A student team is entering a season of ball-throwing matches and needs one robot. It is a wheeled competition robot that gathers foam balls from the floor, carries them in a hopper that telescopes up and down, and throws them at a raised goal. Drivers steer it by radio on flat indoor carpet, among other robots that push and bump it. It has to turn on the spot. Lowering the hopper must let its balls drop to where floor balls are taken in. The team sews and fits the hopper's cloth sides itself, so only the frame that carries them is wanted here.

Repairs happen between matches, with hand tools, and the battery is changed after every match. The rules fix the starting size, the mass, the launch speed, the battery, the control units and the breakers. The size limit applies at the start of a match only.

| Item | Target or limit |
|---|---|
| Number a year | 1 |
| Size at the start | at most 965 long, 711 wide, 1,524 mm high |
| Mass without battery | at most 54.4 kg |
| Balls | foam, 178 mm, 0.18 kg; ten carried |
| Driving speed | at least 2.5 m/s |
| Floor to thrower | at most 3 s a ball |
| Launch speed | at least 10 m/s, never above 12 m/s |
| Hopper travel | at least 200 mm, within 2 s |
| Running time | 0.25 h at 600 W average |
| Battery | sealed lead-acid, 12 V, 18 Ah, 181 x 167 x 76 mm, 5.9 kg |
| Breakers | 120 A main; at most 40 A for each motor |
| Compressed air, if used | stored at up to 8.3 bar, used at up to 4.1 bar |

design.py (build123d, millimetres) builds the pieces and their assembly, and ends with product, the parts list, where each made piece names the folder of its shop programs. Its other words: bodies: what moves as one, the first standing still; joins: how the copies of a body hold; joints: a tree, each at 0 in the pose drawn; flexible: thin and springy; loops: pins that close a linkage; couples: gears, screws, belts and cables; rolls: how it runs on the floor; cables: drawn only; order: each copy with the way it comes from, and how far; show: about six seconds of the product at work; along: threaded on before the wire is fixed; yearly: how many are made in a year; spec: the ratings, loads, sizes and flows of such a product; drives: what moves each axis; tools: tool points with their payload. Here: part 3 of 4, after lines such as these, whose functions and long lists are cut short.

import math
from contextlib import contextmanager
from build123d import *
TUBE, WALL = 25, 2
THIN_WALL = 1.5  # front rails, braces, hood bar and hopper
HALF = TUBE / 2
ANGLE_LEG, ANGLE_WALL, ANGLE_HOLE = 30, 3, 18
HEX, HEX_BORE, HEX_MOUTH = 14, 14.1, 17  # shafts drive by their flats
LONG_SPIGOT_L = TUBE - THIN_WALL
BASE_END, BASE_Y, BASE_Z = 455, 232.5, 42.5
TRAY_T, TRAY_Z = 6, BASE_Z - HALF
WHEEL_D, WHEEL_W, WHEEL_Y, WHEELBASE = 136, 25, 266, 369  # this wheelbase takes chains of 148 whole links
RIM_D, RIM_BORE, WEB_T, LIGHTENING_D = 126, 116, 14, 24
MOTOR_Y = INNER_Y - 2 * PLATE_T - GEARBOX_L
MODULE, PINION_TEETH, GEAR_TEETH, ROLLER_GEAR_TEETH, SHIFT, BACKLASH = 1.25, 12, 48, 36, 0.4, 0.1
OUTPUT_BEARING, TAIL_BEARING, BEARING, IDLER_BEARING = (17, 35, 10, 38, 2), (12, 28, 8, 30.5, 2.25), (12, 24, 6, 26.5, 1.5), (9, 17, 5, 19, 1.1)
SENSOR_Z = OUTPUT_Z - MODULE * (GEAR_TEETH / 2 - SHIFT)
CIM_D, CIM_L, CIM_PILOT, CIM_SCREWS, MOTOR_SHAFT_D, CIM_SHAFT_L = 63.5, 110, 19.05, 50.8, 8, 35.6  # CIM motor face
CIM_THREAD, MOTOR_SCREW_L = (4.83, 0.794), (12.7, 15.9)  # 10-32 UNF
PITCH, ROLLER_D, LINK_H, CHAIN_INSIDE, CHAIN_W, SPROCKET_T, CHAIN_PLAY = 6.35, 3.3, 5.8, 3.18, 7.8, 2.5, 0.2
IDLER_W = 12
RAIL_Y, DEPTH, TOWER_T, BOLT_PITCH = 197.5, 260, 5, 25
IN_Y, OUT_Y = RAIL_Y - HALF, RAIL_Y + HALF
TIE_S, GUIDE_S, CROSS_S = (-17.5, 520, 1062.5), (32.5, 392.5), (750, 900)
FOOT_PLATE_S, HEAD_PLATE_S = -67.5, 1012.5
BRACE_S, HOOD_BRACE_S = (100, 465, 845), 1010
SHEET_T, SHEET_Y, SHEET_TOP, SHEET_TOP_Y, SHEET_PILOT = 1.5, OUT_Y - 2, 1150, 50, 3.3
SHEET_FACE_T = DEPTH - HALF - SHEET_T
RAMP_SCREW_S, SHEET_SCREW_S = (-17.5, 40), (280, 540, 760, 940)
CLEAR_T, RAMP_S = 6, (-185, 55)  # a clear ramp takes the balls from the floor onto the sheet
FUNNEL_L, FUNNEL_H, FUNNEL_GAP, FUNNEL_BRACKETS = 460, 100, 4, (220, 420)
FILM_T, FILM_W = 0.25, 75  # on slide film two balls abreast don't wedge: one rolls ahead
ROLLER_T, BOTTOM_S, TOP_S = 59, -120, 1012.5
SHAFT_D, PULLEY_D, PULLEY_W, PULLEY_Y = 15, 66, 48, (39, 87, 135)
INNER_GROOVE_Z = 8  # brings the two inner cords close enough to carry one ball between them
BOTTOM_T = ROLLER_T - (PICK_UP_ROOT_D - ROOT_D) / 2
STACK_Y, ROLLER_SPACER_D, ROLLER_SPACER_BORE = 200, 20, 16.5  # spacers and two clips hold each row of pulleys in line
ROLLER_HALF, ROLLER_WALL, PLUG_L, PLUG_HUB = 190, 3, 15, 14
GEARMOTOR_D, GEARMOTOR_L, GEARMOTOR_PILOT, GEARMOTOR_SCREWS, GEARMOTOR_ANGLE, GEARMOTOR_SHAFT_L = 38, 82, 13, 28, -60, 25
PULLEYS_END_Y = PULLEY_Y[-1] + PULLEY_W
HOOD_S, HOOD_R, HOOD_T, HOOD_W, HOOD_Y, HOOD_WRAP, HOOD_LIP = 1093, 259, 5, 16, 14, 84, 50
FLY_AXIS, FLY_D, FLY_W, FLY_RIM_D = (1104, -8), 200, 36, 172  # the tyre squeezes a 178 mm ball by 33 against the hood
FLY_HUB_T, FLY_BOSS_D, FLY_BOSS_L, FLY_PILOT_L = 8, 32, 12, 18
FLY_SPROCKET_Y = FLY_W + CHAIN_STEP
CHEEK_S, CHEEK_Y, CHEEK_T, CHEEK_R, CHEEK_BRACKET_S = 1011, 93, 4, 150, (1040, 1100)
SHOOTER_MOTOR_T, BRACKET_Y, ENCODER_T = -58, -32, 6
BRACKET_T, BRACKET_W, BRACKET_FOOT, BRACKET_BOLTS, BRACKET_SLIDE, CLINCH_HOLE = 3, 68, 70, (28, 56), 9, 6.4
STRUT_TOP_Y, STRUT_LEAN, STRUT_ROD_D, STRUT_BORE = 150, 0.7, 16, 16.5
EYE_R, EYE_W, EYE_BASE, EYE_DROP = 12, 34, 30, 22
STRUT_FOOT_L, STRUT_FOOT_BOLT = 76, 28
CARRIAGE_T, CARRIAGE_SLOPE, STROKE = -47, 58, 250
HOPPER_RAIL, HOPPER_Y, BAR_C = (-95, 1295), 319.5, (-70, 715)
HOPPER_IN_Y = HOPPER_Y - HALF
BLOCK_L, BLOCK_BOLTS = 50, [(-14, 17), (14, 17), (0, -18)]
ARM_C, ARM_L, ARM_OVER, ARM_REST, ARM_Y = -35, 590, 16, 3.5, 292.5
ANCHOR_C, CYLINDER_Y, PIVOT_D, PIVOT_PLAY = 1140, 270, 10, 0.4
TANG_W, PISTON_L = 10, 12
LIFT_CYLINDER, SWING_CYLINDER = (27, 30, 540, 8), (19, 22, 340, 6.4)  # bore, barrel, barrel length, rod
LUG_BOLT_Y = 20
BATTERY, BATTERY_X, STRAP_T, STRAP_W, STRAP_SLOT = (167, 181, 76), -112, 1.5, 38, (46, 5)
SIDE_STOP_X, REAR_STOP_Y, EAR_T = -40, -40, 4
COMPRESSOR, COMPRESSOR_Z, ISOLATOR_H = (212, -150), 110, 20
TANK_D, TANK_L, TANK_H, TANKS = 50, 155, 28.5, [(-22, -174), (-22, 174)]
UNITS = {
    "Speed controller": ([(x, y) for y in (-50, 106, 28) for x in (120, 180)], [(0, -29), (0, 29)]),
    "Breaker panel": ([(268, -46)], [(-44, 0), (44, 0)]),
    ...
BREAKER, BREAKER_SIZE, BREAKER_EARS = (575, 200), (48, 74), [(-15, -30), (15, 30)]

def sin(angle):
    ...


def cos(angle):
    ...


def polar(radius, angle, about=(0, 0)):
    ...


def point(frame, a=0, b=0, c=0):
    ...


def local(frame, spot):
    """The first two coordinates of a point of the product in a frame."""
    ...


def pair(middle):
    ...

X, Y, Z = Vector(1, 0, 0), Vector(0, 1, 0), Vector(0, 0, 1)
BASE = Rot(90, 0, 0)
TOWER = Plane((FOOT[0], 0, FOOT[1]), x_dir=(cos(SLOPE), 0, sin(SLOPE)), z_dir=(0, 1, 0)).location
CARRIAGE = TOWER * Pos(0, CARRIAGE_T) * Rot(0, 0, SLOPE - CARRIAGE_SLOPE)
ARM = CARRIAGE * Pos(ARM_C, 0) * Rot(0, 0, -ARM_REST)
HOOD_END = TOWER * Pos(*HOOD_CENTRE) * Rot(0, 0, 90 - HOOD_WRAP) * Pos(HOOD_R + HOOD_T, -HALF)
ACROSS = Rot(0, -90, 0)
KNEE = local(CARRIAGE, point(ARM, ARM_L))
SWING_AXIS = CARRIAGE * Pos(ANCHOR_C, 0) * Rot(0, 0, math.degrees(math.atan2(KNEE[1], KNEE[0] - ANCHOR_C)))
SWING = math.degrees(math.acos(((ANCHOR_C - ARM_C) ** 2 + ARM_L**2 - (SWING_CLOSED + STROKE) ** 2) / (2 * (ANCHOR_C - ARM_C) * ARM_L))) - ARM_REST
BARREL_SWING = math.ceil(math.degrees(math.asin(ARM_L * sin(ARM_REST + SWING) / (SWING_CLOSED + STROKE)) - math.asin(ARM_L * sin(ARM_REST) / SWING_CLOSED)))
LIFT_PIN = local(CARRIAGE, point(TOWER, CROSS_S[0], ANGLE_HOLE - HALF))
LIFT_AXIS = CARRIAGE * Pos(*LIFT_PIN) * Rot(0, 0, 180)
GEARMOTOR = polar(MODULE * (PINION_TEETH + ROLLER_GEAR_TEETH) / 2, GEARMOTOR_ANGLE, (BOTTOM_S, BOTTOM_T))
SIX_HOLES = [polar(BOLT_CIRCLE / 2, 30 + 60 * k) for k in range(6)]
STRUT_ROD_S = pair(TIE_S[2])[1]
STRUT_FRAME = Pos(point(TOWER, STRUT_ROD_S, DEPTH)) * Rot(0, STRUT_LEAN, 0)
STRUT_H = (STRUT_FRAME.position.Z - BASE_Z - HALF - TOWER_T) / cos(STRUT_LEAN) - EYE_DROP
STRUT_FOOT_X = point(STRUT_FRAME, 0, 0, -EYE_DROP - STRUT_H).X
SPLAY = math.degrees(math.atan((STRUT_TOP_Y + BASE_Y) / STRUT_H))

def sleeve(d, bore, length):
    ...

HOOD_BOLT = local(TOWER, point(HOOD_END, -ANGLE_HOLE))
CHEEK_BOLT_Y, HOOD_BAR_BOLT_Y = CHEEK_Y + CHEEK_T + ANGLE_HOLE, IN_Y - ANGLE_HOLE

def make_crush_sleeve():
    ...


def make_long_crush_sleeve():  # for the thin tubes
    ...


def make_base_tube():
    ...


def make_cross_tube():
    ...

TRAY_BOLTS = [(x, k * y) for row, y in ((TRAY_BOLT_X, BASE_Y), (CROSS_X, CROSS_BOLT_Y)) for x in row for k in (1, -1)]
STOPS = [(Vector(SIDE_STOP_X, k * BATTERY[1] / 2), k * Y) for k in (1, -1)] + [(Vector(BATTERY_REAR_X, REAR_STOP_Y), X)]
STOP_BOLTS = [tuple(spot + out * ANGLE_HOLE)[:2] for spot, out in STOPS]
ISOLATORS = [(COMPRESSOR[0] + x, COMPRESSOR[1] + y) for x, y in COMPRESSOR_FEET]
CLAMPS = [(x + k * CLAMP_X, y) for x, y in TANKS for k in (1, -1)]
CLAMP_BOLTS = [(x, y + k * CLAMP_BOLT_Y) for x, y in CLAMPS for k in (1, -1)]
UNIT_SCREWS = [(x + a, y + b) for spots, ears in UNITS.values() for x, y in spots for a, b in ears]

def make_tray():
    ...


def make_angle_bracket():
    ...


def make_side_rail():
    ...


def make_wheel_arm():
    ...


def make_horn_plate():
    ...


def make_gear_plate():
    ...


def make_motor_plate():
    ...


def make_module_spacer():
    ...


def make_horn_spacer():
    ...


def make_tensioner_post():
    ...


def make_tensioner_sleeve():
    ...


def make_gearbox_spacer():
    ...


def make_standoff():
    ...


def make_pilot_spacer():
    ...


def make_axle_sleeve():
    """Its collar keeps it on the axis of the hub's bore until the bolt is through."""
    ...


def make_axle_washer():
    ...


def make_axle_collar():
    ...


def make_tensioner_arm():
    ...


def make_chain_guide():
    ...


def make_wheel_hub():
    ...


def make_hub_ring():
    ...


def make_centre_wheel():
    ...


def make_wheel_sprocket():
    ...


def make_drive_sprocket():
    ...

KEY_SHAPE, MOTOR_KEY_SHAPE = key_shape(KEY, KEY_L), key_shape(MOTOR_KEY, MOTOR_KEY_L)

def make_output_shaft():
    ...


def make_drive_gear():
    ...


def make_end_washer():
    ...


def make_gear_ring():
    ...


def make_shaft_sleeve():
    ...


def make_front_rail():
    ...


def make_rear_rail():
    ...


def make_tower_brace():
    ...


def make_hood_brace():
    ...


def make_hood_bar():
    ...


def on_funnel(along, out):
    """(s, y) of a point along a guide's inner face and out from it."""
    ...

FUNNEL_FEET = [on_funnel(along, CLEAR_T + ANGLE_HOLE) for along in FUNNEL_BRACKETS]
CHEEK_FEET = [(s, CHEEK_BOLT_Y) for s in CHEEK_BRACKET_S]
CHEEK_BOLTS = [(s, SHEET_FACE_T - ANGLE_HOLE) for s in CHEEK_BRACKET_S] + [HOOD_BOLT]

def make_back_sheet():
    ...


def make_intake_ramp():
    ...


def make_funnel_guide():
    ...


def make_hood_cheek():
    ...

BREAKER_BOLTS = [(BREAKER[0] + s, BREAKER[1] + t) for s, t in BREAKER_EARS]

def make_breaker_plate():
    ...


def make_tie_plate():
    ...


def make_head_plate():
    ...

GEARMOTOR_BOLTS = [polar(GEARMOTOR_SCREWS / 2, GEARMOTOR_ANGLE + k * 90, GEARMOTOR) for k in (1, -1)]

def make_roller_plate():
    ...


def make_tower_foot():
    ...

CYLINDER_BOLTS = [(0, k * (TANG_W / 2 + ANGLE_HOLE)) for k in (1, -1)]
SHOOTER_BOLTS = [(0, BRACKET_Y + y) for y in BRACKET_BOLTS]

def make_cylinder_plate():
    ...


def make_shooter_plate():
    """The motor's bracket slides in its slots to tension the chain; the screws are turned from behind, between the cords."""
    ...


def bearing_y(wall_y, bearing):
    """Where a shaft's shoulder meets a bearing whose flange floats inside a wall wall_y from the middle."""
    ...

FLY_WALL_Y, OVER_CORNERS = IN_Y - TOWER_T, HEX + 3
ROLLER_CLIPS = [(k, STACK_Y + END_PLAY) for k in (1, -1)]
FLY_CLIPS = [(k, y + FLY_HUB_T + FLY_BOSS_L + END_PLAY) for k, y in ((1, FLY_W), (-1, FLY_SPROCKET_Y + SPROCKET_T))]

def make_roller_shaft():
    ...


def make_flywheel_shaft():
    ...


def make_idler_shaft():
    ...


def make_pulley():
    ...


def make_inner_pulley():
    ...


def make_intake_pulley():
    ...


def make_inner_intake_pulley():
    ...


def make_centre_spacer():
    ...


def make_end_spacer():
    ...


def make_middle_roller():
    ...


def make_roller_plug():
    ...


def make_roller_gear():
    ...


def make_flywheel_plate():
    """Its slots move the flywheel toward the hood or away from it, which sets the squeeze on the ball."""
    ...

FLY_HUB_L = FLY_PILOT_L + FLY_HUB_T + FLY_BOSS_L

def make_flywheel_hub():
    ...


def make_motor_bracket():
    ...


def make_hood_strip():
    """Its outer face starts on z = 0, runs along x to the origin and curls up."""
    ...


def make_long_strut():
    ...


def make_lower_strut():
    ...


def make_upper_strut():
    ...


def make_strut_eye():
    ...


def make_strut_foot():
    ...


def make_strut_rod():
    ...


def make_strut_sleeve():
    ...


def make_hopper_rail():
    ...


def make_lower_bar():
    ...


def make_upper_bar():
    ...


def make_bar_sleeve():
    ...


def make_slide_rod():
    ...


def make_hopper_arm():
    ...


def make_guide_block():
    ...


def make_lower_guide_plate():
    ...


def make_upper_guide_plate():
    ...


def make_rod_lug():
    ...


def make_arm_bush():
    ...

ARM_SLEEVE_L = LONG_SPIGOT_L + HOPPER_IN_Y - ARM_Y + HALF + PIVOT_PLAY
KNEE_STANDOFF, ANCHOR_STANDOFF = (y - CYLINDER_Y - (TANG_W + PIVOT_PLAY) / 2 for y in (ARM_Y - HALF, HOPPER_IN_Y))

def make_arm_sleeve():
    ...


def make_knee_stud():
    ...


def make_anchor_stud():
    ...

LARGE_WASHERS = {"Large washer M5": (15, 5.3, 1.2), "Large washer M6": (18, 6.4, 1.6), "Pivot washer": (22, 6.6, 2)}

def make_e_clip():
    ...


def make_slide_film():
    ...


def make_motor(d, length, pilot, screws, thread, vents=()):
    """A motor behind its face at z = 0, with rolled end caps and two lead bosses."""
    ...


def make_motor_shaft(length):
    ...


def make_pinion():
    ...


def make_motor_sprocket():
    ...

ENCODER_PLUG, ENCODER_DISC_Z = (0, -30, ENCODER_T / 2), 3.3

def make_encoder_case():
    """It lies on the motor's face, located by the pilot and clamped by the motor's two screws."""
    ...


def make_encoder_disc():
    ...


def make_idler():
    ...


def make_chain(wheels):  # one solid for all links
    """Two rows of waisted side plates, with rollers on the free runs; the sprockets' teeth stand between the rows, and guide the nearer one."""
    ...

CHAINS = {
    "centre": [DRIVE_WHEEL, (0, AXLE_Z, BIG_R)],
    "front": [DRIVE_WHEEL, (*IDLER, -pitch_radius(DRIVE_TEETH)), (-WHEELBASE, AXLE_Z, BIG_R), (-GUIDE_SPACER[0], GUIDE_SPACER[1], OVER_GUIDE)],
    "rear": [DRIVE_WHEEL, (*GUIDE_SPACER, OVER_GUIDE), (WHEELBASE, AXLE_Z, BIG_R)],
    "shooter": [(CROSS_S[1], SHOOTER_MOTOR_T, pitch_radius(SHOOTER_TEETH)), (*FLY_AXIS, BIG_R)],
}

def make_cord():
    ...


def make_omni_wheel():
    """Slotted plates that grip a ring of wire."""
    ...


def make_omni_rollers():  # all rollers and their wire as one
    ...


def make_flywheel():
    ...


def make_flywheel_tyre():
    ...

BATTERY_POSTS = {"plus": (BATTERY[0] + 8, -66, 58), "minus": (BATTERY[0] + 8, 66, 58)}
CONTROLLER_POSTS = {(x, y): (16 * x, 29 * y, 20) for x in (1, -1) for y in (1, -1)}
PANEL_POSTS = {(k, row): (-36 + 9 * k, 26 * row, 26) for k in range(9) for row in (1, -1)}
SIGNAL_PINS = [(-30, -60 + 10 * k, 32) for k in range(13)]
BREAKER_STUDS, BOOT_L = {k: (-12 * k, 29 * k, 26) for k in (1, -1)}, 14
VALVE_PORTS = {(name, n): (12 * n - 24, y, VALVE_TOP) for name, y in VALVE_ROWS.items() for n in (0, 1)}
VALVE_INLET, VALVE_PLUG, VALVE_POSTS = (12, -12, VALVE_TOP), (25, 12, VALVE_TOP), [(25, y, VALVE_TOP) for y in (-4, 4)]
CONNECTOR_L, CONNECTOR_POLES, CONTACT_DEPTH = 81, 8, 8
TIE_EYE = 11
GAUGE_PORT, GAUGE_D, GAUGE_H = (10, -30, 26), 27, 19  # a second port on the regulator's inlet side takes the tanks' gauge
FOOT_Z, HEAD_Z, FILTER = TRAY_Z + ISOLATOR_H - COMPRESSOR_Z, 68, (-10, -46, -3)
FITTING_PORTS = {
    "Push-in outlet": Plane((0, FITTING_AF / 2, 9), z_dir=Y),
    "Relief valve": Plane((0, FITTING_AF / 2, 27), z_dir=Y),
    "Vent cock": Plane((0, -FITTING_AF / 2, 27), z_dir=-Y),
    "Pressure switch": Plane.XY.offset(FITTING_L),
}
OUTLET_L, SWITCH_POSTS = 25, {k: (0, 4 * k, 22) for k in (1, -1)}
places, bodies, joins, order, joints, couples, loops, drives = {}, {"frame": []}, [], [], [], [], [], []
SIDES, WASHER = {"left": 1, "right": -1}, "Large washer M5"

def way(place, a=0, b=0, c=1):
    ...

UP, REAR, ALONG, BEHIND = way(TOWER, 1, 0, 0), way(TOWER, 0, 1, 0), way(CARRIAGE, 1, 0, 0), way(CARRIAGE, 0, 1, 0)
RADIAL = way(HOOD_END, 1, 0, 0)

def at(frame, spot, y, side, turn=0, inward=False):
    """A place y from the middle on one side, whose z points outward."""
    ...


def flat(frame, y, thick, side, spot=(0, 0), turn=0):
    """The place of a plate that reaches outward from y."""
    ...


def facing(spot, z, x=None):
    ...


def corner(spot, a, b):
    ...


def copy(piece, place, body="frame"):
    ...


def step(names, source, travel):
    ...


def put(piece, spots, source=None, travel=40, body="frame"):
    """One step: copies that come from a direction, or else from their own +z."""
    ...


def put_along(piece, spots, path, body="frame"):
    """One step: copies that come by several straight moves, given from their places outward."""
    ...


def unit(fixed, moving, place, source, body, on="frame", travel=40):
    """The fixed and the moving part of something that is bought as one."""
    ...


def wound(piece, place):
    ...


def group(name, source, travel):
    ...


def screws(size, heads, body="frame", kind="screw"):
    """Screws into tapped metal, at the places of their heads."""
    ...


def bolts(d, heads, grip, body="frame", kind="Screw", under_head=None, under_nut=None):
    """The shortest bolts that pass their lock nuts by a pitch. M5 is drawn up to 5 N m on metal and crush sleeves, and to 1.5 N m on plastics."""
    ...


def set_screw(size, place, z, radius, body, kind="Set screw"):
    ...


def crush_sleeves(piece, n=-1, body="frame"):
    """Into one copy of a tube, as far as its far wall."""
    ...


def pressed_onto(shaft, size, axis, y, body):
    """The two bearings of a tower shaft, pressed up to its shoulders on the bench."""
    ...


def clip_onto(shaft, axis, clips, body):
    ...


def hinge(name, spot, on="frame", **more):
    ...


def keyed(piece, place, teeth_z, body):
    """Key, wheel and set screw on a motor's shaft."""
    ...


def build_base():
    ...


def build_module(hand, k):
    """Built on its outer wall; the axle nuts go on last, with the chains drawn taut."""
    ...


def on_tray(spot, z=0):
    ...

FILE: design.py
def build_tray_units():
    under = lambda spots: [on_tray(spot, -TRAY_T) * Rot(180, 0, 0) for spot in spots]
    with group("tray", -Z, 100):
        put("Tray", on_tray((0, 0), -TRAY_T))
        put("Angle bracket", [corner(spot + Z * TRAY_Z, out, Z) for spot, out in STOPS], Z)
        bolts(5, [on_tray(spot, ANGLE_WALL) for spot in STOP_BOLTS], ANGLE_WALL + TRAY_T)
        for name, (spots, _) in UNITS.items():
            put(name, [on_tray(spot) for spot in spots], travel=30)
        bolts(4, [on_tray(spot, EAR_T) for spot in UNIT_SCREWS], EAR_T + TRAY_T)
        put("Storage gauge", places["Regulator"][0] * Pos(GAUGE_PORT), travel=15)
        put("Tank clamp", [on_tray(spot) for spot in CLAMPS])
        tanks = put("Air tank", [on_tray(spot, TANK_H) * Rot(0, 0, 90) * Rot(90, 0, 0) for spot in TANKS], Z)
        caps = put("Tank clamp", [on_tray(spot, 2 * TANK_H) * Rot(180, 0, 0) for spot in CLAMPS], Z)
        bolts(5, [on_tray(spot, 2 * TANK_H) for spot in CLAMP_BOLTS], 2 * TANK_H + TRAY_T, kind="Cap screw")
        joins.extend([tanks[n // 2], cap, "clamp"] for n, cap in enumerate(caps))
        put("Isolator", [on_tray(spot) for spot in ISOLATORS])
        put("Nut M5", under(ISOLATORS))
    bolts(5, under(TRAY_BOLTS), TRAY_T + TUBE, under_nut=WASHER)
    pump = Pos(*COMPRESSOR, COMPRESSOR_Z)
    with group("compressor", Z, 60):
        put("Compressor", pump)
        put("Air filter", pump * Pos(*FILTER) * Rot(90, 0, 0))
        put("Outlet fitting", fitting := pump * Pos(42, 0, HEAD_Z) * Rot(0, 90, 0))
        for piece, port in FITTING_PORTS.items():
            put(piece, fitting * port.location, travel=15)
    put("Nut M5", [on_tray(spot, ISOLATOR_H + EAR_T) for spot in ISOLATORS], travel=10)
    battery = put("Battery", on_tray((BATTERY_X, 0)), travel=90)
    joins.extend([strap, held, "tie"] for strap in [wound("Battery strap", on_tray((0, 0)))] for held in (battery, "Tray-1"))


def on_front(s, t, y):
    """A place on the tower whose z looks forward and whose x runs up."""
    return facing(point(TOWER, s, t, y), -REAR, UP)


def side_bolts(middles, t, k, plates=1, on_top=0, washer=None):
    """Through a rail and the plates on its sides; on_top: a further plate under the heads."""
    heads = [at(TOWER, (s, t), OUT_Y + (1 + on_top) * TOWER_T, k) for middle in middles for s in pair(middle)]
    bolts(5, heads, TUBE + (plates + on_top) * TOWER_T, kind="Cap screw", under_nut=WASHER if plates == 1 else washer)


def build_roller(name, axis, inner, outer):
    pulleys = []
    with group(name, -Y, 450):
        shaft = put("Roller shaft", TOWER * Pos(*axis), body=name)
        put("Centre spacer", TOWER * Pos(*axis, -PULLEY_Y[0]), travel=260, body=name)
        for k in (-1, 1):
            pulleys += [put(inner if y == PULLEY_Y[0] else outer, at(TOWER, axis, y, k), travel=220 - y, body=name) for y in PULLEY_Y]
            put("Roller gear" if (name, k) == ("bottom roller", -1) else "End spacer", at(TOWER, axis, PULLEYS_END_Y, k), body=name)
        clip_onto(shaft, axis, ROLLER_CLIPS, name)
        pressed_onto(shaft, "Flanged", axis, bearing_y(OUT_Y, BEARING), name)
    hinge(name, point(TOWER, *axis))
    return pulleys


def build_conveyor():
    """The rollers slide into the far plates with their bearings on; the near plates slide over them and close the tower."""
    middle = (TIE_S[1], ROLLER_T)
    for piece in ("Roller plate", "Head plate"):
        put(piece, flat(TOWER, OUT_Y, TOWER_T, 1))
    side_bolts((FOOT_PLATE_S, HEAD_PLATE_S), 0, 1)
    low = build_roller("bottom roller", (BOTTOM_S, BOTTOM_T), "Inner intake pulley", "Intake pulley")
    high = build_roller("top roller", (TOP_S, ROLLER_T), "Inner pulley", "Pulley")
    with group("middle roller", -Y, 450):
        roller = put("Middle roller", TOWER * Pos(*middle, -ROLLER_HALF), body="middle roller")
        plugs = [at(TOWER, middle, ROLLER_HALF - PLUG_L, k, -90) for k in (1, -1)]
        joins.extend([put("Roller plug", place, body="middle roller"), roller, "glue"] for place in plugs)  # PVC cement
        shaft = put("Idler shaft", TOWER * Pos(*middle), travel=450, body="middle roller")
        for place in plugs:
            set_screw("M6x16", place, PLUG_L + PLUG_HUB / 2, SHAFT_D / 2, "middle roller")
        pressed_onto(shaft, "Small", middle, bearing_y(OUT_Y, IDLER_BEARING), "middle roller")
    hinge("middle roller", point(TOWER, *middle))
    with group("gearmotor", -Y, 40):
        put("Roller plate", flat(TOWER, OUT_Y, TOWER_T, -1))
        place = at(TOWER, GEARMOTOR, OUT_Y + TOWER_T, -1, GEARMOTOR_ANGLE + 90, inward=True)
        motor = unit("Gearmotor", "Gearmotor shaft", place, -Y, "conveyor motor")
        screws("M4x12", [at(TOWER, spot, OUT_Y, -1, inward=True) for spot in GEARMOTOR_BOLTS])
        pinion = keyed("Pinion", place, OUT_Y + TOWER_T - STACK_Y - 1, "conveyor motor")
    put("Head plate", flat(TOWER, OUT_Y, TOWER_T, -1), -Y)
    put("Tie plate", [flat(TOWER, OUT_Y, TOWER_T, -1, (s, 0)) for s in TIE_S], -Y)
    side_bolts((FOOT_PLATE_S, HEAD_PLATE_S, *TIE_S[:2]), 0, -1)
    side_bolts(TIE_S[1:2], DEPTH, -1)
    cords = [wound("Cord", TOWER * Pos(0, 0, k * (y + (INNER_GROOVE_Z if y == PULLEY_Y[0] else PULLEY_W / 2)))) for k in (-1, 1) for y in PULLEY_Y]
    hinge("conveyor motor", place.position)
    couples.append({"follows": "conveyor motor", "drive": "bottom roller", "ratio": -ROLLER_GEAR_TEETH / PINION_TEETH, "between": [pinion, "Roller gear-1"]})
    couples.append({"follows": "top roller", "drive": "bottom roller", "between": [high[0], low[0]], "belt": cords[0]})
    couples.append({"follows": "middle roller", "drive": "bottom roller", "between": [roller, low[0]], "belt": cords[0]})
    # RS-550 of 0.06 N m lasting and 0.45 N m at stall, 16:1 and 3:1, 75% efficient
    drives.append({"joint": "bottom roller", "by": motor, "rated": 2.1, "peak": 16, "speed": 2400, "brake": False})


def build_shooter():
    axis, body, face_y = FLY_AXIS, "flywheel", BRACKET_Y + ENCODER_T
    with group(body, -REAR, 150):
        shaft = put("Flywheel shaft", TOWER * Pos(*axis), body=body)
        far_hub = at(TOWER, axis, FLY_W - FLY_PILOT_L, 1)
        near_hub = at(TOWER, axis, FLY_SPROCKET_Y + SPROCKET_T - FLY_PILOT_L, -1, 180)
        put("Flywheel hub", far_hub, travel=200, body=body)
        for y in (0, -FLY_W):
            unit("Flywheel", "Flywheel tyre", TOWER * Pos(*axis, y), -Y, body, body, 250)
        put("Hub ring", at(TOWER, axis, FLY_W, -1), travel=200, body=body)
        large = put("Wheel sprocket", at(TOWER, axis, FLY_SPROCKET_Y, -1), travel=200, body=body)
        put("Flywheel hub", near_hub, travel=200, body=body)
        bolts(5, [near_hub * Pos(*spot, FLY_PILOT_L + FLY_HUB_T) for spot in SIX_HOLES[::2]], FLY_SPROCKET_Y + SPROCKET_T + FLY_W + 2 * FLY_HUB_T, body, "Cap screw")
        for hub in (far_hub, near_hub):  # on the flats, they take up the hexagon's play
            set_screw("M6x8", hub * Rot(0, 0, 90), FLY_HUB_L - FLY_BOSS_L / 2, HEX / 2, body, "Thread lock set screw")
        clip_onto(shaft, axis, FLY_CLIPS, body)
        pressed_onto(shaft, "Flanged", axis, bearing_y(FLY_WALL_Y, BEARING), body)
        for k in (1, -1):
            put("Flywheel plate", flat(TOWER, FLY_WALL_Y, TOWER_T, k), k * Y)
    for k in (1, -1):
        side_bolts(TIE_S[2:], 0, k, plates=2, washer=WASHER)
    with group("shooter motor", -REAR, 60):
        bracket = put("Motor bracket", foot := facing(point(TOWER, CROSS_S[1], -HALF - TOWER_T, BRACKET_Y), -REAR, Y))
        joins.extend([nut, bracket, "press"] for nut in put("Clinch nut M5", [foot * Pos(x, 0, BRACKET_T) for x in BRACKET_BOLTS], travel=10))
        with group("motor and encoder", Y, 50):
            motor = unit("CIM motor", "CIM shaft", place := at(TOWER, (CROSS_S[1], SHOOTER_MOTOR_T), -face_y, -1, 180), Y, "shooter motor")
            case, disc = copy("Encoder case", place), copy("Encoder disc", place * Pos(0, 0, ENCODER_DISC_Z), "shooter motor")
            step([case, disc], -Y, 40)
            joins.append([disc, motor[1], "press"])  # its nylon hub is pushed on by hand
        put("Nylon patch motor screw", [place * Pos(k * CIM_SCREWS / 2, 0, ENCODER_T + BRACKET_T) for k in (1, -1)], travel=18)
        small = keyed("Motor sprocket", place, FLY_SPROCKET_Y + face_y, "shooter motor")
    chain = wound("Shooter chain", flat(TOWER, FLY_SPROCKET_Y, SPROCKET_T, -1))
    for piece, t in ((WASHER, -HALF), ("Thread lock screw M5x12", LARGE_WASHERS[WASHER][2] - HALF)):  # from the side, between the cords' two runs
        put_along(piece, [facing(point(TOWER, CROSS_S[1], t, y), REAR) for _, y in SHOOTER_BOLTS], [REAR * (ROLLER_T + HALF), Y * -HOPPER_Y])
    hinge(body, point(TOWER, *axis))
    hinge("shooter motor", place.position)
    couples.append({"follows": "shooter motor", "drive": body, "between": [small, large], "belt": chain})
    # one CIM motor, 2:1, 95% efficient; the controller holds 2300 rpm by the encoder, and feeds a ball only at that speed
    drives.append({"joint": body, "by": motor, "rated": 0.85, "peak": 4.5, "speed": 15900, "brake": False})


def build_cross_plates():
    put("Shooter plate", on_front(CROSS_S[1], -HALF, 0))
    with group("lift cylinder", -REAR, 60):
        put("Cylinder plate", on_front(CROSS_S[0], -HALF, 0))
        put("Angle bracket", [corner(point(TOWER, CROSS_S[0], -HALF, k * TANG_W / 2), k * Y, REAR) for k in (1, -1)], REAR)
        bolts(5, [facing(point(TOWER, CROSS_S[0], ANGLE_WALL - HALF, y), REAR) for _, y in CYLINDER_BOLTS], ANGLE_WALL + TOWER_T)
        lift = unit("Lift cylinder", "Lift cylinder rod", LIFT_AXIS, -ALONG, "carriage")
        bolts(5, [at(CARRIAGE, LIFT_PIN, TANG_W / 2 + ANGLE_WALL, -1)], TANG_W + 2 * ANGLE_WALL)
    # 27 mm bore at 4.1 bar, on the rod side, less a tenth for the seals
    drives.append({"joint": "hopper lift", "by": lift, "rated": 190, "peak": 190, "speed": 250, "brake": False})


def build_funnel():
    for k in (1, -1):
        spot = lambda along, out: point(TOWER, on_funnel(along, out)[0], SHEET_FACE_T, k * on_funnel(along, out)[1])
        onward, outward = spot(1, 0) - spot(0, 0), spot(0, 1) - spot(0, 0)
        with group(f"funnel {k}", -REAR, 40):
            guide = put("Funnel guide", corner(spot(0, CLEAR_T if k > 0 else 0), onward, -REAR))
            joins.append([put("Slide film", corner(spot(0, 0 if k > 0 else -FILM_T), onward, -REAR), -outward, 10), guide, "glue"])
            put("Angle bracket", [corner(spot(along, CLEAR_T), outward, -REAR) for along in FUNNEL_BRACKETS], outward)
            bolts(5, [facing(spot(along, 0) - REAR * ANGLE_HOLE, -outward) for along in FUNNEL_BRACKETS], CLEAR_T + ANGLE_WALL)
        with group(f"cheek {k}", -REAR, 300):
            put("Hood cheek", flat(TOWER, CHEEK_Y, CHEEK_T, k))
            y = k * (CHEEK_Y + CHEEK_T)
            put("Angle bracket", [corner(point(TOWER, s, SHEET_FACE_T, y), k * Y, -REAR) for s in CHEEK_BRACKET_S] + [corner(point(HOOD_END, 0, 0, y), k * Y, -RADIAL)], k * Y)
            bolts(5, [at(TOWER, spot, CHEEK_Y, k, inward=True) for spot in CHEEK_BOLTS], CHEEK_T + ANGLE_WALL)
        bolts(5, [facing(point(TOWER, s, DEPTH - HALF, k * y), REAR) for s, y in FUNNEL_FEET + CHEEK_FEET], SHEET_T + ANGLE_WALL)


def build_breaker():
    with group("main breaker", Y, 40):
        put("Breaker plate", flat(TOWER, OUT_Y + TOWER_T, TOWER_T, 1))
        put("Main breaker", at(TOWER, BREAKER, OUT_Y + 2 * TOWER_T, 1))
        bolts(4, [at(TOWER, spot, OUT_Y + 2 * TOWER_T + EAR_T, 1) for spot in BREAKER_BOLTS], EAR_T + TOWER_T)
    side_bolts(TIE_S[1:2], DEPTH, 1, on_top=1)

def build_tower():
    with group("tower", UP, 200):
        near = put("Rear rail", TOWER * Pos(0, DEPTH, -RAIL_Y))
        braces = put("Tower brace", [TOWER * Pos(s, DEPTH) * ACROSS for s in BRACE_S], REAR)
        braces.append(put("Hood brace", TOWER * Pos(HOOD_BRACE_S, DEPTH) * ACROSS, REAR))
        far = put("Rear rail", TOWER * Pos(0, DEPTH, RAIL_Y))
        joins.extend([a, b, "weld"] for a in (near, far) for b in braces)  # TIG, ground flush under the sheet
        for piece, n in (("Rear rail", 0), ("Rear rail", 1), ("Hood brace", 0)):
            crush_sleeves(piece, n)
        put("Back sheet", facing(point(TOWER, 0, DEPTH - HALF), -REAR, -Y))
        put("Intake ramp", facing(point(TOWER, 0, SHEET_FACE_T), -REAR, -Y))
        put("Tapping screw", [on_front(s, SHEET_FACE_T - CLEAR_T * (s in RAMP_SCREW_S), k * RAIL_Y) for s in RAMP_SCREW_S + SHEET_SCREW_S for k in (1, -1)])
        build_funnel()
        put("Hood strip", [on_front(HOOD_S, DEPTH - HALF, k * HOOD_Y) for k in (1, -1)])
        bolts(5, [on_front(HOOD_BRACE_S, DEPTH - HALF - HOOD_T, k * HOOD_Y) for k in (1, -1)], HOOD_T + TUBE, under_nut=WASHER)
        put("Tie plate", [flat(TOWER, OUT_Y, TOWER_T, 1, (s, 0)) for s in TIE_S])
        build_breaker()
        with group("far front rail", -REAR, 40):
            put("Front rail", TOWER * Pos(0, 0, RAIL_Y))
            crush_sleeves("Front rail")
        side_bolts(TIE_S[:2], 0, 1)
        build_cross_plates()
        for k in (1, -1):
            if k < 0:
                put("Front rail", TOWER * Pos(0, 0, -RAIL_Y), -Y)
                crush_sleeves("Front rail")
            bolts(5, [on_front(s, -HALF - TOWER_T, k * RAIL_Y) for middle in CROSS_S for s in pair(middle)], TOWER_T + TUBE, kind="Cap screw", under_nut=WASHER)
        put("Hood bar", HOOD_END * Pos(HALF, 0) * ACROSS * Rot(180, 0, 0), RADIAL)
        crush_sleeves("Hood bar")
        bolts(5, [facing(point(HOOD_END, -HOOD_T, 0, k * HOOD_Y), -RADIAL) for k in (1, -1)], HOOD_T + TUBE, under_nut=WASHER)
        put("Angle bracket", [corner(point(HOOD_END, 0, 0, k * IN_Y), -k * Y, -RADIAL) for k in (1, -1)], -RADIAL)
        for k in (1, -1):
            bolts(5, [at(TOWER, HOOD_BOLT, IN_Y - ANGLE_WALL, k, inward=True)], ANGLE_WALL + TUBE, under_nut=WASHER)
        bolts(5, [facing(point(HOOD_END, TUBE, 0, k * y), RADIAL) for y in (CHEEK_BOLT_Y, HOOD_BAR_BOLT_Y) for k in (1, -1)], ANGLE_WALL + TUBE, under_head=WASHER)
        build_conveyor()
        build_shooter()
        for k in (1, -1):
            bolts(5, [at(TOWER, (pair(TIE_S[2])[0], DEPTH), OUT_Y + TOWER_T, k)], TOWER_T + TUBE, kind="Cap screw", under_nut=WASHER)
    for k in (1, -1):
        bolts(5, [at(TOWER, (s, DEPTH), IN_Y, k, inward=True) for s in pair(TIE_S[0])], TUBE + 2 * TOWER_T, kind="Cap screw", under_head=WASHER)


def build_struts():
    diagonal = lambda k: STRUT_FRAME * facing((0, -k * BASE_Y, -EYE_DROP - STRUT_H), (0, k * sin(SPLAY), cos(SPLAY)), (0, cos(SPLAY), -k * sin(SPLAY)))
    eyes = STRUT_FRAME * BASE
    for n in (0, 1):
        crush_sleeves("Base tube", n)
    with group("struts", X, 150):
        whole = put("Long strut", diagonal(1))
        lower, upper = put("Lower strut", diagonal(-1), Y), put("Upper strut", diagonal(-1), -Y)
        near_eye, far_eye = put("Strut eye", [flat(eyes, STRUT_TOP_Y - EYE_W / 2, EYE_W, k) for k in (1, -1)], Z)
        near_foot, far_foot = put("Strut foot", [Pos(STRUT_FOOT_X, k * BASE_Y, BASE_Z + HALF) for k in (-1, 1)], -Z)
        joins.extend([a, b, "weld"] for a, b in ((whole, lower), (whole, upper), (whole, near_foot), (whole, far_eye), (lower, far_foot), (upper, near_eye)))  # TIG
        put("Strut rod", eyes * Pos(0, 0, -IN_Y), travel=400)
        for k in (1, -1):
            put("Strut sleeve", at(eyes, (0, 0), STRUT_TOP_Y + EYE_W / 2 + 0.25, k))
    for k in (1, -1):
        screws("M5x40", [at(TOWER, (STRUT_ROD_S, DEPTH), OUT_Y + TOWER_T, k)], kind="cap screw")
    bolts(5, [Pos(STRUT_FOOT_X + a, k * BASE_Y, BASE_Z + HALF + TOWER_T) for a in (STRUT_FOOT_BOLT, -STRUT_FOOT_BOLT) for k in (1, -1)], TOWER_T + TUBE, under_nut=WASHER)


def pivot_bolt(spot, y, grip, k, body, washer="Large washer M6"):
    bolts(6, [at(CARRIAGE, spot, y, k)], grip, body, "Cap screw", under_nut=washer)


def build_hopper():
    body = "carriage"
    for k in (1, -1):
        with group(f"slide {k}", -BEHIND, 80):
            put("Slide rod", facing(point(CARRIAGE, BAR_C[0] + HALF, 0, k * RAIL_Y), ALONG), body=body)
            for s in GUIDE_S:
                put("Guide block", flat(CARRIAGE, IN_Y, TUBE, k, (s, 0)), ALONG, 720)
        for piece in ("Lower guide plate", "Upper guide plate"):
            put(piece, flat(TOWER, OUT_Y, TOWER_T, k), k * Y)
            put(piece, flat(TOWER, IN_Y - TOWER_T, TOWER_T, k), -REAR, 90)
        side_bolts(GUIDE_S, 0, k, plates=2)
        bolts(5, [at(CARRIAGE, (s + c, d), OUT_Y + TOWER_T, k) for s in GUIDE_S for c, d in BLOCK_BOLTS], TUBE + 2 * TOWER_T, kind="Cap screw")
    on_bar = lambda c, d, y=0, sign=1: facing(point(CARRIAGE, BAR_C[0] + HALF + c, d, y), sign * ALONG, -Y)
    put("Thin nut M8", on_bar(TOWER_T, LIFT_PIN[1]), -ALONG, body=body)
    put("Rod lug", on_bar(0, 0), -ALONG, body=body)
    put("Thin nut M8", on_bar(0, LIFT_PIN[1], sign=-1), body=body)
    with group(body, -BEHIND, 80):
        near = put("Hopper rail", CARRIAGE * Pos(0, 0, -HOPPER_Y), body=body)
        bars = [put(piece, CARRIAGE * Pos(c, 0) * ACROSS * Rot(turn, 0, 0), BEHIND, body=body) for piece, c, turn in zip(("Lower bar", "Upper bar"), BAR_C, (180, 0))]
        far = put("Hopper rail", CARRIAGE * Pos(0, 0, HOPPER_Y) * Rot(180, 0, 0), Y, body=body)
        joins.extend([a, b, "weld"] for a in (near, far) for b in bars)  # TIG, with both rods clamped in as the jig
        crush_sleeves("Lower bar", body=body)
        for c, sign in zip(BAR_C, (1, -1)):
            put("Bar sleeve", [facing(point(CARRIAGE, c - sign * (HALF - THIN_WALL), 0, k * RAIL_Y), sign * ALONG) for k in (1, -1)], body=body)
    for c, sign in zip(BAR_C, (-1, 1)):
        screws("M8x40", [facing(point(CARRIAGE, c + sign * HALF, 0, k * RAIL_Y), sign * ALONG) for k in (1, -1)], body=body)
    bolts(5, [on_bar(-TUBE, 0, k * LUG_BOLT_Y, -1) for k in (1, -1)], TUBE + TOWER_T, body, under_head=WASHER)
    # the ends of the pistons' strokes stop the carriage and the arms
    joints.append({"name": "hopper lift", "type": "slide", "on": "frame", "moves": body, "at": list(point(CARRIAGE, GUIDE_S[1])), "axis": list(-ALONG), "range": [0, STROKE]})
    for hand, k in (("left", -1), ("right", 1)):
        arm, barrel, rod = (f"{hand} {name}" for name in ("hopper arm", "arm cylinder", "arm piston"))
        with group(arm, -BEHIND, 60):
            name = put("Hopper arm", at(ARM, (0, 0), ARM_Y, k, inward=True), body=arm)
            joins.append([put("Arm bush", at(ARM, (0, 0), ARM_Y - HALF, k), body=arm), name, "press"])
            put("Knee stud", at(ARM, (ARM_L, 0), ARM_Y - HALF, k, inward=True), body=arm)
        put("Arm sleeve", at(ARM, (0, 0), HOPPER_IN_Y + LONG_SPIGOT_L, k, inward=True), travel=ARM_SLEEVE_L + 2, body=body)
        pivot_bolt((ARM_C, 0), HOPPER_Y + HALF, THIN_WALL + ARM_SLEEVE_L, k, body, "Pivot washer")
        put("Anchor stud", at(CARRIAGE, (ANCHOR_C, 0), HOPPER_IN_Y, k, inward=True), body=body)
        cylinder = unit("Arm cylinder", "Arm cylinder rod", SWING_AXIS * Pos(0, 0, k * CYLINDER_Y), -k * Y, rod, barrel, 14)
        pivot_bolt((ANCHOR_C, 0), HOPPER_Y + HALF, TUBE + ANCHOR_STANDOFF + TANG_W + PIVOT_PLAY, k, body)
        pivot_bolt(KNEE, ARM_Y + HALF, TUBE + KNEE_STANDOFF + TANG_W + PIVOT_PLAY, k, arm)
        hinge(arm, point(ARM, 0, 0, k * ARM_Y), body, range=[0, SWING])
        hinge(barrel, point(SWING_AXIS, 0, 0, k * CYLINDER_Y), body, range=[-BARREL_SWING, 0])
        joints.append({"name": rod, "type": "slide", "on": barrel, "moves": rod, "at": list(point(SWING_AXIS, 200, 0, k * CYLINDER_Y)), "axis": list(way(SWING_AXIS, 1, 0, 0)), "range": [0, STROKE]})
        loops.append({"between": [rod, arm], "at": list(point(CARRIAGE, *KNEE, k * CYLINDER_Y)), "axis": [0, -1, 0]})
        # 19 mm bore at 4.1 bar, less a tenth for the seals, on the shortest lever of 72 mm
        drives.append({"joint": arm, "by": cylinder, "rated": 6.6, "peak": 7.5, "speed": 35, "brake": False})


rolling = []
build_base()
for hand, k in SIDES.items():
    build_module(hand, k)
build_tray_units()
build_tower()
build_struts()
build_hopper()


# ---------------------------------------------------------------- cables and air lines
# 12 V rail: battery, 18 Ah -> plug -> 120 A main breaker, which is the switch and cuts every drive -> breaker panel, in 6 AWG.
#   Five 40 A breakers and one of 30 A, 10 AWG -> six speed controllers -> four drive motors, shooter motor and conveyor gearmotor; their fans run off their inputs.
#   20 A breakers, 14 AWG -> compressor relay (11 A), valve block with its own drivers (0.3 A) and robot controller (0.3 A). Returns go to the panel's bar, none through the frame.
# 5 V rail: from the robot controller, 1 A, in 24 AWG -> speed controllers, relay, valve block, both gear-tooth encoders and the shooter's encoder; the pressure switch is an input.
# 7.2 V rail: backup pack -> robot controller. The radio modem takes supply and data from it; without radio all outputs are off.
# Air: compressor -> two tanks at 8.3 bar -> storage gauge -> regulator, 4.1 bar, with its own gauge -> three 5/3 valves, one for each cylinder. Without current or radio they spring to the middle and shut off the supply:
#   the lift's valve closes both its ports, so that the carriage stands, and the arms' valves vent theirs, so that the arms go limp. The vent cock empties the tanks.
RED, BLACK, SIGNAL, AIR = "#c3203c plastic", "black plastic", "#d8d2c0 plastic", "#30343c plastic"
HEAVY_D, POWER_D, LIGHT_D, SIGNAL_D, AIR_D, PILOT_D = 8, 4, 2.6, 2.4, 6, 4
CHANNEL_Y, CHANNEL_Z, LAYER = 95, 104, 4.5  # motor leads lie beside the battery, so that it lifts out between them
CONNECTOR = facing((74, -70, 238), (0, 0.2, 1), (0, -1, 0.2))
cables = []


def lead(d, finish, *corners, loose=45):
    """A cable along corners, each a point or (body, point), with the widest bends that fit."""
    on = [c[0] if isinstance(c[0], str) else "frame" for c in map(tuple, corners)]
    spots = [Vector(c[1] if isinstance(c[0], str) else c) for c in map(tuple, corners)]
    legs = [b - a for a, b in zip(spots, spots[1:])]
    room = [leg.length * (0.9 if n in (0, len(legs) - 1) else 0.5) for n, leg in enumerate(legs)]
    through = [(on[0], spots[0], legs[0])]
    for n in range(1, len(legs)):
        run = min(room[n - 1], room[n], loose)
        for leg, sign in ((legs[n - 1], -1), (legs[n], 1)):
            spot = spots[n] + leg.normalized() * run * sign
            if (spot - through[-1][1]).length > 2:
                through.append((on[n], spot, leg))
    through.append((on[-1], spots[-1], legs[-1]))
    cables.append({"d": d, "finish": finish, "through": [[body, [round(v, 2) for v in spot], [round(v, 3) for v in leg.normalized()]] for body, spot, leg in through]})


def pin(name, spot, n=0):
    return point(places[name][n], *spot)


def above(spot, z):
    return Vector(spot.X, spot.Y, z)


def arch(d, finish, a, b, z, *between):
    """From one terminal up to a height, across, and down onto another."""
    lead(d, finish, a, above(a, z), *between, above(b, z), b)


def motor_end(name, n, d, length, pole, back):
    """A point behind a motor, and where its lead leaves the end cap."""
    return [pin(name, (0.36 * d, 10 * pole - 5, -length - behind), n) for behind in (back, 0)]


def tie(on, spot, normal, along, body="frame", aside=None):
    """Sticks a cable tie onto a piece; aside: the way it comes from, where there is no room over it."""
    place = facing(spot, normal, along)
    name = put_along("Cable tie", [place], [normal * 3, aside * 40], body)[0] if aside else put("Cable tie", place, travel=10, body=body)
    joins.append([name, on, "glue"])
    return place


def threaded(eye, n, count, reach=30, d=POWER_D):
    """One of a bundle of leads, before and behind a tie."""
    y, z = polar((d / 2 + 0.1) / sin(180 / count), 360 * n / count)
    return [point(eye, k * reach, y, TIE_EYE + z) for k in (-1, 1)]


def plate_tie(n, k, s):
    return tie(f"Tie plate-{n}", point(TOWER, s, DEPTH / 2, k * (OUT_Y + TOWER_T)), k * Y, -REAR)


def wire_supply():
    bar = lambda k: pin("Breaker panel", (-22 * k, 11, 32))
    put("Battery connector", CONNECTOR)  # it hangs in its four leads
    contact = lambda end, k: [point(CONNECTOR, end * x, k * CONNECTOR_POLES) for x in (CONNECTOR_L + 10, CONNECTOR_L / 2 - CONTACT_DEPTH)]
    ties = [tie("Rear rail-2", point(TOWER, s, DEPTH, OUT_Y), Y, UP) for s in (220, 400)]

    def to_breaker(n, k):
        """Over the far motors and up the outside of the rear rail."""
        x, y, z = BREAKER_STUDS[k]
        climb = [spot for eye in ties for spot in threaded(eye, n, 2, d=HEAVY_D)]
        return [point(TOWER, 130 - 10 * n, 350, OUT_Y + TIE_EYE), point(TOWER, 130 - 10 * n, local(TOWER, climb[0])[1], OUT_Y + TIE_EYE), *climb[1:],
                *(pin("Main breaker", (x - BOOT_L - back, y, z)) for back in (50, 0))]

    plus, minus = (pin("Battery", spot) for spot in BATTERY_POSTS.values())
    lead(HEAVY_D, RED, plus, above(plus, 125), (86, -208, 170), (80, -212, 240), *contact(1, 1))
    lead(HEAVY_D, BLACK, minus, above(minus, 140), (100, -60, 140), (100, -170, 170), *contact(1, -1))
    lead(HEAVY_D, RED, *contact(-1, 1)[::-1], (80, 150, 225), *to_breaker(0, 1))
    lead(HEAVY_D, BLACK, bar(-1), above(bar(-1), 140), (140, 70, 140), (66, 80, 200), *contact(-1, -1))
    lead(HEAVY_D, RED, bar(1), above(bar(1), 125), (110, 150, 205), *to_breaker(1, -1))
    loads = [("Relay", 0, [(-13, k * 10, 30) for k in (-1, 1)]), ("Valve block", 0, VALVE_POSTS), ("Robot controller", 0, [(28, y, 32) for y in (-52, -40)])]
    for k, (name, n, posts) in enumerate(loads):
        for finish, row, spot in zip((RED, BLACK), (-1, 1), posts):
            z = 96 + 6 * k + 1.5 * row
            arch(LIGHT_D, finish, pin("Breaker panel", PANEL_POSTS[6 + k, row]), pin(name, spot, n), z, *[(145, -88, z)] * (k == 0))
    for y, k in ((-20, -4), (-10, 4)):
        arch(SIGNAL_D, RED if k < 0 else BLACK, pin("Robot controller", (28, y, 32)), pin("Backup battery", (-24, k, 34)), 104)
    arch(5, BLACK, pin("Robot controller", (22, 52, 34)), pin("Radio modem", (-15, -16, 32)), 92)


def wire_motors():
    near_tie, top_tie = plate_tie(4, -1, TIE_S[0]), plate_tie(3, 1, TIE_S[2])
    low_tie, high_tie = (tie("Rear rail-2", point(TOWER, s, DEPTH + HALF, RAIL_Y), REAR, UP) for s in (90, 975))
    hanging = [[(250, 285), (350, 335), (420, 340), (520, 315), (665, 300), (855, 304)], [(250, 290), (400, 352), (560, 350), (700, 318), (855, 310)], [(250, 282), (855, 282)]]

    def up_the_tower(n):
        """The shooter's two motor leads and its encoder's cable, from the battery's side to the flywheel's."""
        return [(-125 - LAYER * n, 150, 125), *threaded(low_tie, n, 3, 50), *(point(TOWER, s, t, 215 if n < 2 else RAIL_Y) for s, t in hanging[n]), *threaded(high_tie, n, 3),
                *(point(TOWER, 1058 + LAYER * n, t, 236 + LAYER * n) for t in (285, 220)), *threaded(top_tie, 2 - n, 3), point(TOWER, 1010 + LAYER * n, 20, 238)]

    for n, side in enumerate((-1, -1, 1, 1, -1, 1)):
        for pole, (finish, k) in enumerate(((RED, 1), (BLACK, -1))):
            inlet, outlet = (pin("Speed controller", CONTROLLER_POSTS[k, end], n) for end in (-side, side))
            arch(POWER_D, finish, pin("Breaker panel", PANEL_POSTS[n, -k]), inlet, 86 + 4 * n + 2 * pole)
            z = CHANNEL_Z - LAYER * (pole + (4 if n > 3 else 2 * (n % 2)))
            channel = lambda x: (x, side * CHANNEL_Y, z)
            if n < 4:
                behind, end = motor_end("CIM motor", (1, 0, 3, 2)[n], CIM_D, CIM_L, pole if side > 0 else 1 - pole, MOTOR_Y - CIM_L - CHANNEL_Y)
                run = [channel(behind.X), behind, end]
            elif side < 0:
                behind, end = motor_end("Gearmotor", 0, GEARMOTOR_D, GEARMOTOR_L, pole, 14)
                beside = behind + way(places["Gearmotor"][0], 26, 0, 0)
                run = [channel(40), channel(-84), *((-84, y, z + 22) for y in (-135, -240)), point(TOWER, TIE_S[0] + 2 - LAYER * pole, 215, -240),
                       *threaded(near_tie, pole, 2), beside + Y * 80, beside, behind, end]
            else:
                run = [channel(40), channel(-80), *up_the_tower(pole), *motor_end("CIM motor", 4, CIM_D, CIM_L, pole, 154 + LAYER * pole)]
            lead(POWER_D, finish, outlet, above(outlet, z), channel(76), *run, loose=70)
        arch(SIGNAL_D, SIGNAL, pin("Speed controller", (23, 0, 34), n), pin("Robot controller", SIGNAL_PINS[n]), 78 + 2.5 * (n % 2))
    for n, side in enumerate((-1, 1)):
        socket_pin = pin("Robot controller", SIGNAL_PINS[6 + n])
        lead(SIGNAL_D, BLACK, pin("Gear sensor", (0, 0, -36), n), (0, side * 175, SENSOR_Z), (0, side * 150, 114), (130, side * 150, 114), above(socket_pin, 114), socket_pin)
    socket_pin, plug, z = pin("Robot controller", SIGNAL_PINS[12]), pin("Encoder case", ENCODER_PLUG), CHANNEL_Z + LAYER
    clear = plug - REAR * 20
    lead(SIGNAL_D, BLACK, socket_pin, above(socket_pin, z), (76, CHANNEL_Y, z), (-80, CHANNEL_Y, z), *up_the_tower(2), Vector(clear.X, 238, clear.Z), clear, plug)


def wire_compressor():
    arch(SIGNAL_D, SIGNAL, pin("Relay", (0, 0, 30)), pin("Robot controller", SIGNAL_PINS[10]), 83, (150, -85, 83))
    arch(SIGNAL_D, SIGNAL, pin("Valve block", VALVE_PLUG), pin("Robot controller", SIGNAL_PINS[11]), 88)
    for pole, (finish, k) in enumerate(((RED, -1), (BLACK, 1))):
        relay, pump, z = pin("Relay", (13, k * 10, 30)), pin("Compressor", (124 + 4 * k, -24, 38)), 90 - 3 * pole
        lead(LIGHT_D, finish, relay, above(relay, z), (155, -100, z), (310 + 4 * k, -96, z), (330 + 4 * k, -100, 190), above(pump, 215), pump)
        switch, socket_pin = pin("Pressure switch", SWITCH_POSTS[k]), pin("Robot controller", SIGNAL_PINS[8 + pole])
        lead(SIGNAL_D, RED, switch, switch + X * 46, switch + Vector(40, 10, 48), (290, -90 + 4 * k, 205), above(socket_pin, 118), socket_pin)


def pipe_tanks():
    tank, z = lambda n, k: pin("Air tank", (0, 18, k * (TANK_L / 2 + 4)), n), 110
    outlet = pin("Push-in outlet", (0, 0, OUTLET_L))
    lead(AIR_D, AIR, outlet, outlet + Y * 40, (160, -74, 160), (130, TANKS[0][1], z), above(tank(0, 1), z), tank(0, 1))
    arch(AIR_D, AIR, tank(0, -1), tank(1, -1), z, *((-145, y, z) for _, y in TANKS))
    arch(AIR_D, AIR, tank(1, 1), pin("Regulator", (18, 0, 34)), z, (120, TANKS[1][1], z))
    arch(AIR_D, AIR, pin("Regulator", (-18, 0, 34)), supply := pin("Valve block", VALVE_INLET), z + 4, (90, supply.Y, z + 4))


def pipe_cylinders():
    foot_tie = plate_tie(1, 1, TIE_S[0])
    rail_ties = [tie("Front rail-1", point(TOWER, s, HALF, RAIL_Y), REAR, UP) for s in (150, 350, 580)]
    on_bar = [tie("Upper bar-1", point(CARRIAGE, BAR_C[1] + HALF, 0, y), ALONG, -Y, "carriage") for y in (120, -120)]
    on_rail = {k: tie(f"Hopper rail-{n}", point(CARRIAGE, 950, 0, k * HOPPER_IN_Y), -k * Y, ALONG, "carriage", BEHIND) for n, k in ((1, -1), (2, 1))}

    def to_tower(n, port, ties):
        """From the valve block round the far edge of the back sheet and up the front rail."""
        start, (a, b) = pin("Valve block", port), polar(4.2, 60 * n)
        z = 92 + LAYER * (port[0] + 24) / 12
        return [start, above(start, z), (-84 + a, start.Y, z), (-90 + a, 240 + b, 112 + b), point(TOWER, TIE_S[0] + a, 215, 240 + b),
                *(spot for eye in (foot_tie, *rail_ties[:ties]) for spot in threaded(eye, n, 6))]

    for n, x, ties in ((3, 28, 3), (2, LIFT_CYLINDER[2] - 10, 1)):
        port = pin("Lift cylinder", (x, 0, LIFT_CYLINDER[1] / 2 + 10))
        s, t = local(TOWER, port)
        lead(PILOT_D, AIR, *to_tower(n, VALVE_PORTS["lift", 3 - n], ties), point(TOWER, s, HALF + TIE_EYE, IN_Y), point(TOWER, s, t, 140), port, loose=30)
    carried = lambda *spots: [("carriage", spot) for spot in spots]
    for m, (hand, k, far) in enumerate((hand, k, far) for hand, k in (("left", -1), ("right", 1)) for far in (0, 1)):
        y, elbow, x = 232 + LAYER * m, SWING_CYLINDER[1] / 2 + 6, (28, SWING_CYLINDER[2] - 10)[far]
        on_barrel = lambda along, inward=0: (f"{hand} arm cylinder", point(SWING_AXIS, along, elbow, k * (CYLINDER_Y - inward)))
        beside = k * (HOPPER_IN_Y - TIE_EYE - 2.2 + LAYER * far)
        loop = [point(TOWER, 660, 60, y), point(TOWER, 700, 110, y), *carried(point(CARRIAGE, 810, 130, y), point(CARRIAGE, 810, 0, y))]
        crossing = [spot for eye in on_bar for spot in threaded(eye, far, 2, 60)] + [point(CARRIAGE, BAR_C[1] + HALF + TIE_EYE, 0, beside)] if k < 0 else [point(CARRIAGE, 850, 0, beside)]
        turn = [point(CARRIAGE, 1100, -elbow, beside), *(point(CARRIAGE, ANCHOR_C + 40 + 8 * far, -elbow, y) for y in (beside, k * (CYLINDER_Y - 9 * far)))]
        lead(PILOT_D, AIR, *to_tower((m + 4) % 6, VALVE_PORTS[hand, far], 3), *loop, *carried(*crossing, *threaded(on_rail[k], far, 2), *turn),
             *[on_barrel(60, 9), on_barrel(x - 60)] * far, on_barrel(x - 5.5), loose=40)


wire_supply()
wire_motors()
wire_compressor()
pipe_tanks()
pipe_cylinders()


def copies(name, piece):
    return [place * piece for place in places[name]]


if __name__ == "__main__":
    assembly = Compound(children=[
        *copies("Base tube", make_base_tube()),  # Base tube
        *copies("Cross tube", make_cross_tube()),  # Cross tube
        *copies("Tray", make_tray()),  # Tray
        *copies("Angle bracket", make_angle_bracket()),  # Angle bracket
        *copies("Side rail", make_side_rail()),  # Side rail
        *copies("Wheel arm", make_wheel_arm()),  # Wheel arm
        *copies("Horn plate", make_horn_plate()),  # Horn plate
        *copies("Gear plate", make_gear_plate()),  # Gear plate
        *copies("Motor plate", make_motor_plate()),  # Motor plate
        *copies("Module spacer", make_module_spacer()),  # Module spacer
        *copies("Horn spacer", make_horn_spacer()),  # Horn spacer
        *copies("Tensioner post", make_tensioner_post()),  # Tensioner post
        *copies("Tensioner sleeve", make_tensioner_sleeve()),  # Tensioner sleeve
        *copies("Gearbox spacer", make_gearbox_spacer()),  # Gearbox spacer
        *copies("Pilot spacer", make_pilot_spacer()),  # Pilot spacer
        *copies("Standoff", make_standoff()),  # Standoff
        *copies("Axle sleeve", make_axle_sleeve()),  # Axle sleeve
        *copies("Axle washer", make_axle_washer()),  # Axle washer
        *copies("Axle collar", make_axle_collar()),  # Axle collar
        *copies("Tensioner arm", make_tensioner_arm()),  # Tensioner arm
        *copies("Chain guide", make_chain_guide()),  # Chain guide
        *copies("Wheel hub", make_wheel_hub()),  # Wheel hub
        *copies("Hub ring", make_hub_ring()),  # Hub ring
        *copies("Centre wheel", make_centre_wheel()),  # Centre wheel
        *copies("Wheel sprocket", make_wheel_sprocket()),  # Wheel sprocket
        *copies("Drive sprocket", make_drive_sprocket()),  # Drive sprocket
        *copies("Output shaft", make_output_shaft()),  # Output shaft
        *copies("Drive gear", make_drive_gear()),  # Drive gear
        *copies("End washer", make_end_washer()),  # End washer
        *copies("Gear ring", make_gear_ring()),  # Gear ring
        *copies("Shaft sleeve", make_shaft_sleeve()),  # Shaft sleeve
        *copies("Front rail", make_front_rail()),  # Front rail
        *copies("Crush sleeve", make_crush_sleeve()),  # Crush sleeve
        *copies("Long crush sleeve", make_long_crush_sleeve()),  # Long crush sleeve
        *copies("Rear rail", make_rear_rail()),  # Rear rail
        *copies("Tower brace", make_tower_brace()),  # Tower brace
        *copies("Hood brace", make_hood_brace()),  # Hood brace
        *copies("Hood bar", make_hood_bar()),  # Hood bar
        *copies("Back sheet", make_back_sheet()),  # Back sheet
        *copies("Intake ramp", make_intake_ramp()),  # Intake ramp
        *copies("Funnel guide", make_funnel_guide()),  # Funnel guide
        *copies("Hood cheek", make_hood_cheek()),  # Hood cheek
        *copies("Breaker plate", make_breaker_plate()),  # Breaker plate
        *copies("Tie plate", make_tie_plate()),  # Tie plate
        *copies("Head plate", make_head_plate()),  # Head plate
        *copies("Roller plate", make_roller_plate()),  # Roller plate
        *copies("Tower foot", make_tower_foot()),  # Tower foot
        *copies("Cylinder plate", make_cylinder_plate()),  # Cylinder plate
        *copies("Shooter plate", make_shooter_plate()),  # Shooter plate
        *copies("Roller shaft", make_roller_shaft()),  # Roller shaft
        *copies("Idler shaft", make_idler_shaft()),  # Idler shaft
        *copies("Flywheel shaft", make_flywheel_shaft()),  # Flywheel shaft
        *copies("Pulley", make_pulley()),  # Pulley
        *copies("Inner pulley", make_inner_pulley()),  # Inner pulley
        *copies("Intake pulley", make_intake_pulley()),  # Intake pulley
        *copies("Inner intake pulley", make_inner_intake_pulley()),  # Inner intake pulley
        *copies("Centre spacer", make_centre_spacer()),  # Centre spacer
        *copies("End spacer", make_end_spacer()),  # End spacer
        *copies("Middle roller", make_middle_roller()),  # Middle roller
        *copies("Roller plug", make_roller_plug()),  # Roller plug
        *copies("Roller gear", make_roller_gear()),  # Roller gear
        *copies("Flywheel plate", make_flywheel_plate()),  # Flywheel plate
        *copies("Flywheel hub", make_flywheel_hub()),  # Flywheel hub
        *copies("Motor bracket", make_motor_bracket()),  # Motor bracket
        *copies("Hood strip", make_hood_strip()),  # Hood strip
        *copies("Long strut", make_long_strut()),  # Long strut
        *copies("Lower strut", make_lower_strut()),  # Lower strut
        *copies("Upper strut", make_upper_strut()),  # Upper strut
        *copies("Strut eye", make_strut_eye()),  # Strut eye
        *copies("Strut foot", make_strut_foot()),  # Strut foot
        *copies("Strut rod", make_strut_rod()),  # Strut rod
        *copies("Strut sleeve", make_strut_sleeve()),  # Strut sleeve
        *copies("Hopper rail", make_hopper_rail()),  # Hopper rail
        *copies("Lower bar", make_lower_bar()),  # Lower bar
        *copies("Upper bar", make_upper_bar()),  # Upper bar
        *copies("Bar sleeve", make_bar_sleeve()),  # Bar sleeve
        *copies("Slide rod", make_slide_rod()),  # Slide rod
        *copies("Hopper arm", make_hopper_arm()),  # Hopper arm
        *copies("Guide block", make_guide_block()),  # Guide block
        *copies("Lower guide plate", make_lower_guide_plate()),  # Lower guide plate
        *copies("Upper guide plate", make_upper_guide_plate()),  # Upper guide plate
        *copies("Rod lug", make_rod_lug()),  # Rod lug
        *copies("Arm bush", make_arm_bush()),  # Arm bush
        *copies("Arm sleeve", make_arm_sleeve()),  # Arm sleeve
        *copies("Knee stud", make_knee_stud()),  # Knee stud
        *copies("Anchor stud", make_anchor_stud()),  # Anchor stud
        *copies("CIM motor", make_motor(CIM_D, CIM_L, CIM_PILOT, CIM_SCREWS, CIM_THREAD[0])),  # CIM motor
        *copies("CIM shaft", make_motor_shaft(CIM_SHAFT_L)),  # CIM shaft
        *copies("Gearmotor", make_motor(GEARMOTOR_D, GEARMOTOR_L, GEARMOTOR_PILOT - 0.3, GEARMOTOR_SCREWS, 4, vents=(75, 145, 215, 285))),  # Gearmotor
        *copies("Gearmotor shaft", make_motor_shaft(GEARMOTOR_SHAFT_L)),  # Gearmotor shaft
        *copies("Pinion", make_pinion()),  # Pinion
        *copies("Motor sprocket", make_motor_sprocket()),  # Motor sprocket
        *copies("Encoder case", make_encoder_case()),  # Encoder case
        *copies("Encoder disc", make_encoder_disc()),  # Encoder disc
        *copies("Idler sprocket", make_idler()),  # Idler sprocket
        *copies("Idler bush", sleeve(12, 6.2, IDLER_W)),  # Idler bush
        *copies("Key", KEY_SHAPE),  # Key
        *copies("Motor key", MOTOR_KEY_SHAPE),  # Motor key
        *copies("E-clip", make_e_clip()),  # E-clip
        *copies("Centre chain", make_chain(CHAINS["centre"])),  # Centre chain
        *copies("Front chain", make_chain(CHAINS["front"])),  # Front chain
        *copies("Rear chain", make_chain(CHAINS["rear"])),  # Rear chain
        *copies("Shooter chain", make_chain(CHAINS["shooter"])),  # Shooter chain
        *copies("Cord", make_cord()),  # Cord
        *copies("Slide film", make_slide_film()),  # Slide film
        *copies("Omni wheel", make_omni_wheel()),  # Omni wheel
        *copies("Omni rollers", make_omni_rollers()),  # Omni rollers
        *copies("Tread", sleeve(WHEEL_D, RIM_D + 0.1, WHEEL_W)),  # Tread
        *copies("Flywheel", make_flywheel()),  # Flywheel
        *copies("Flywheel tyre", make_flywheel_tyre()),  # Flywheel tyre
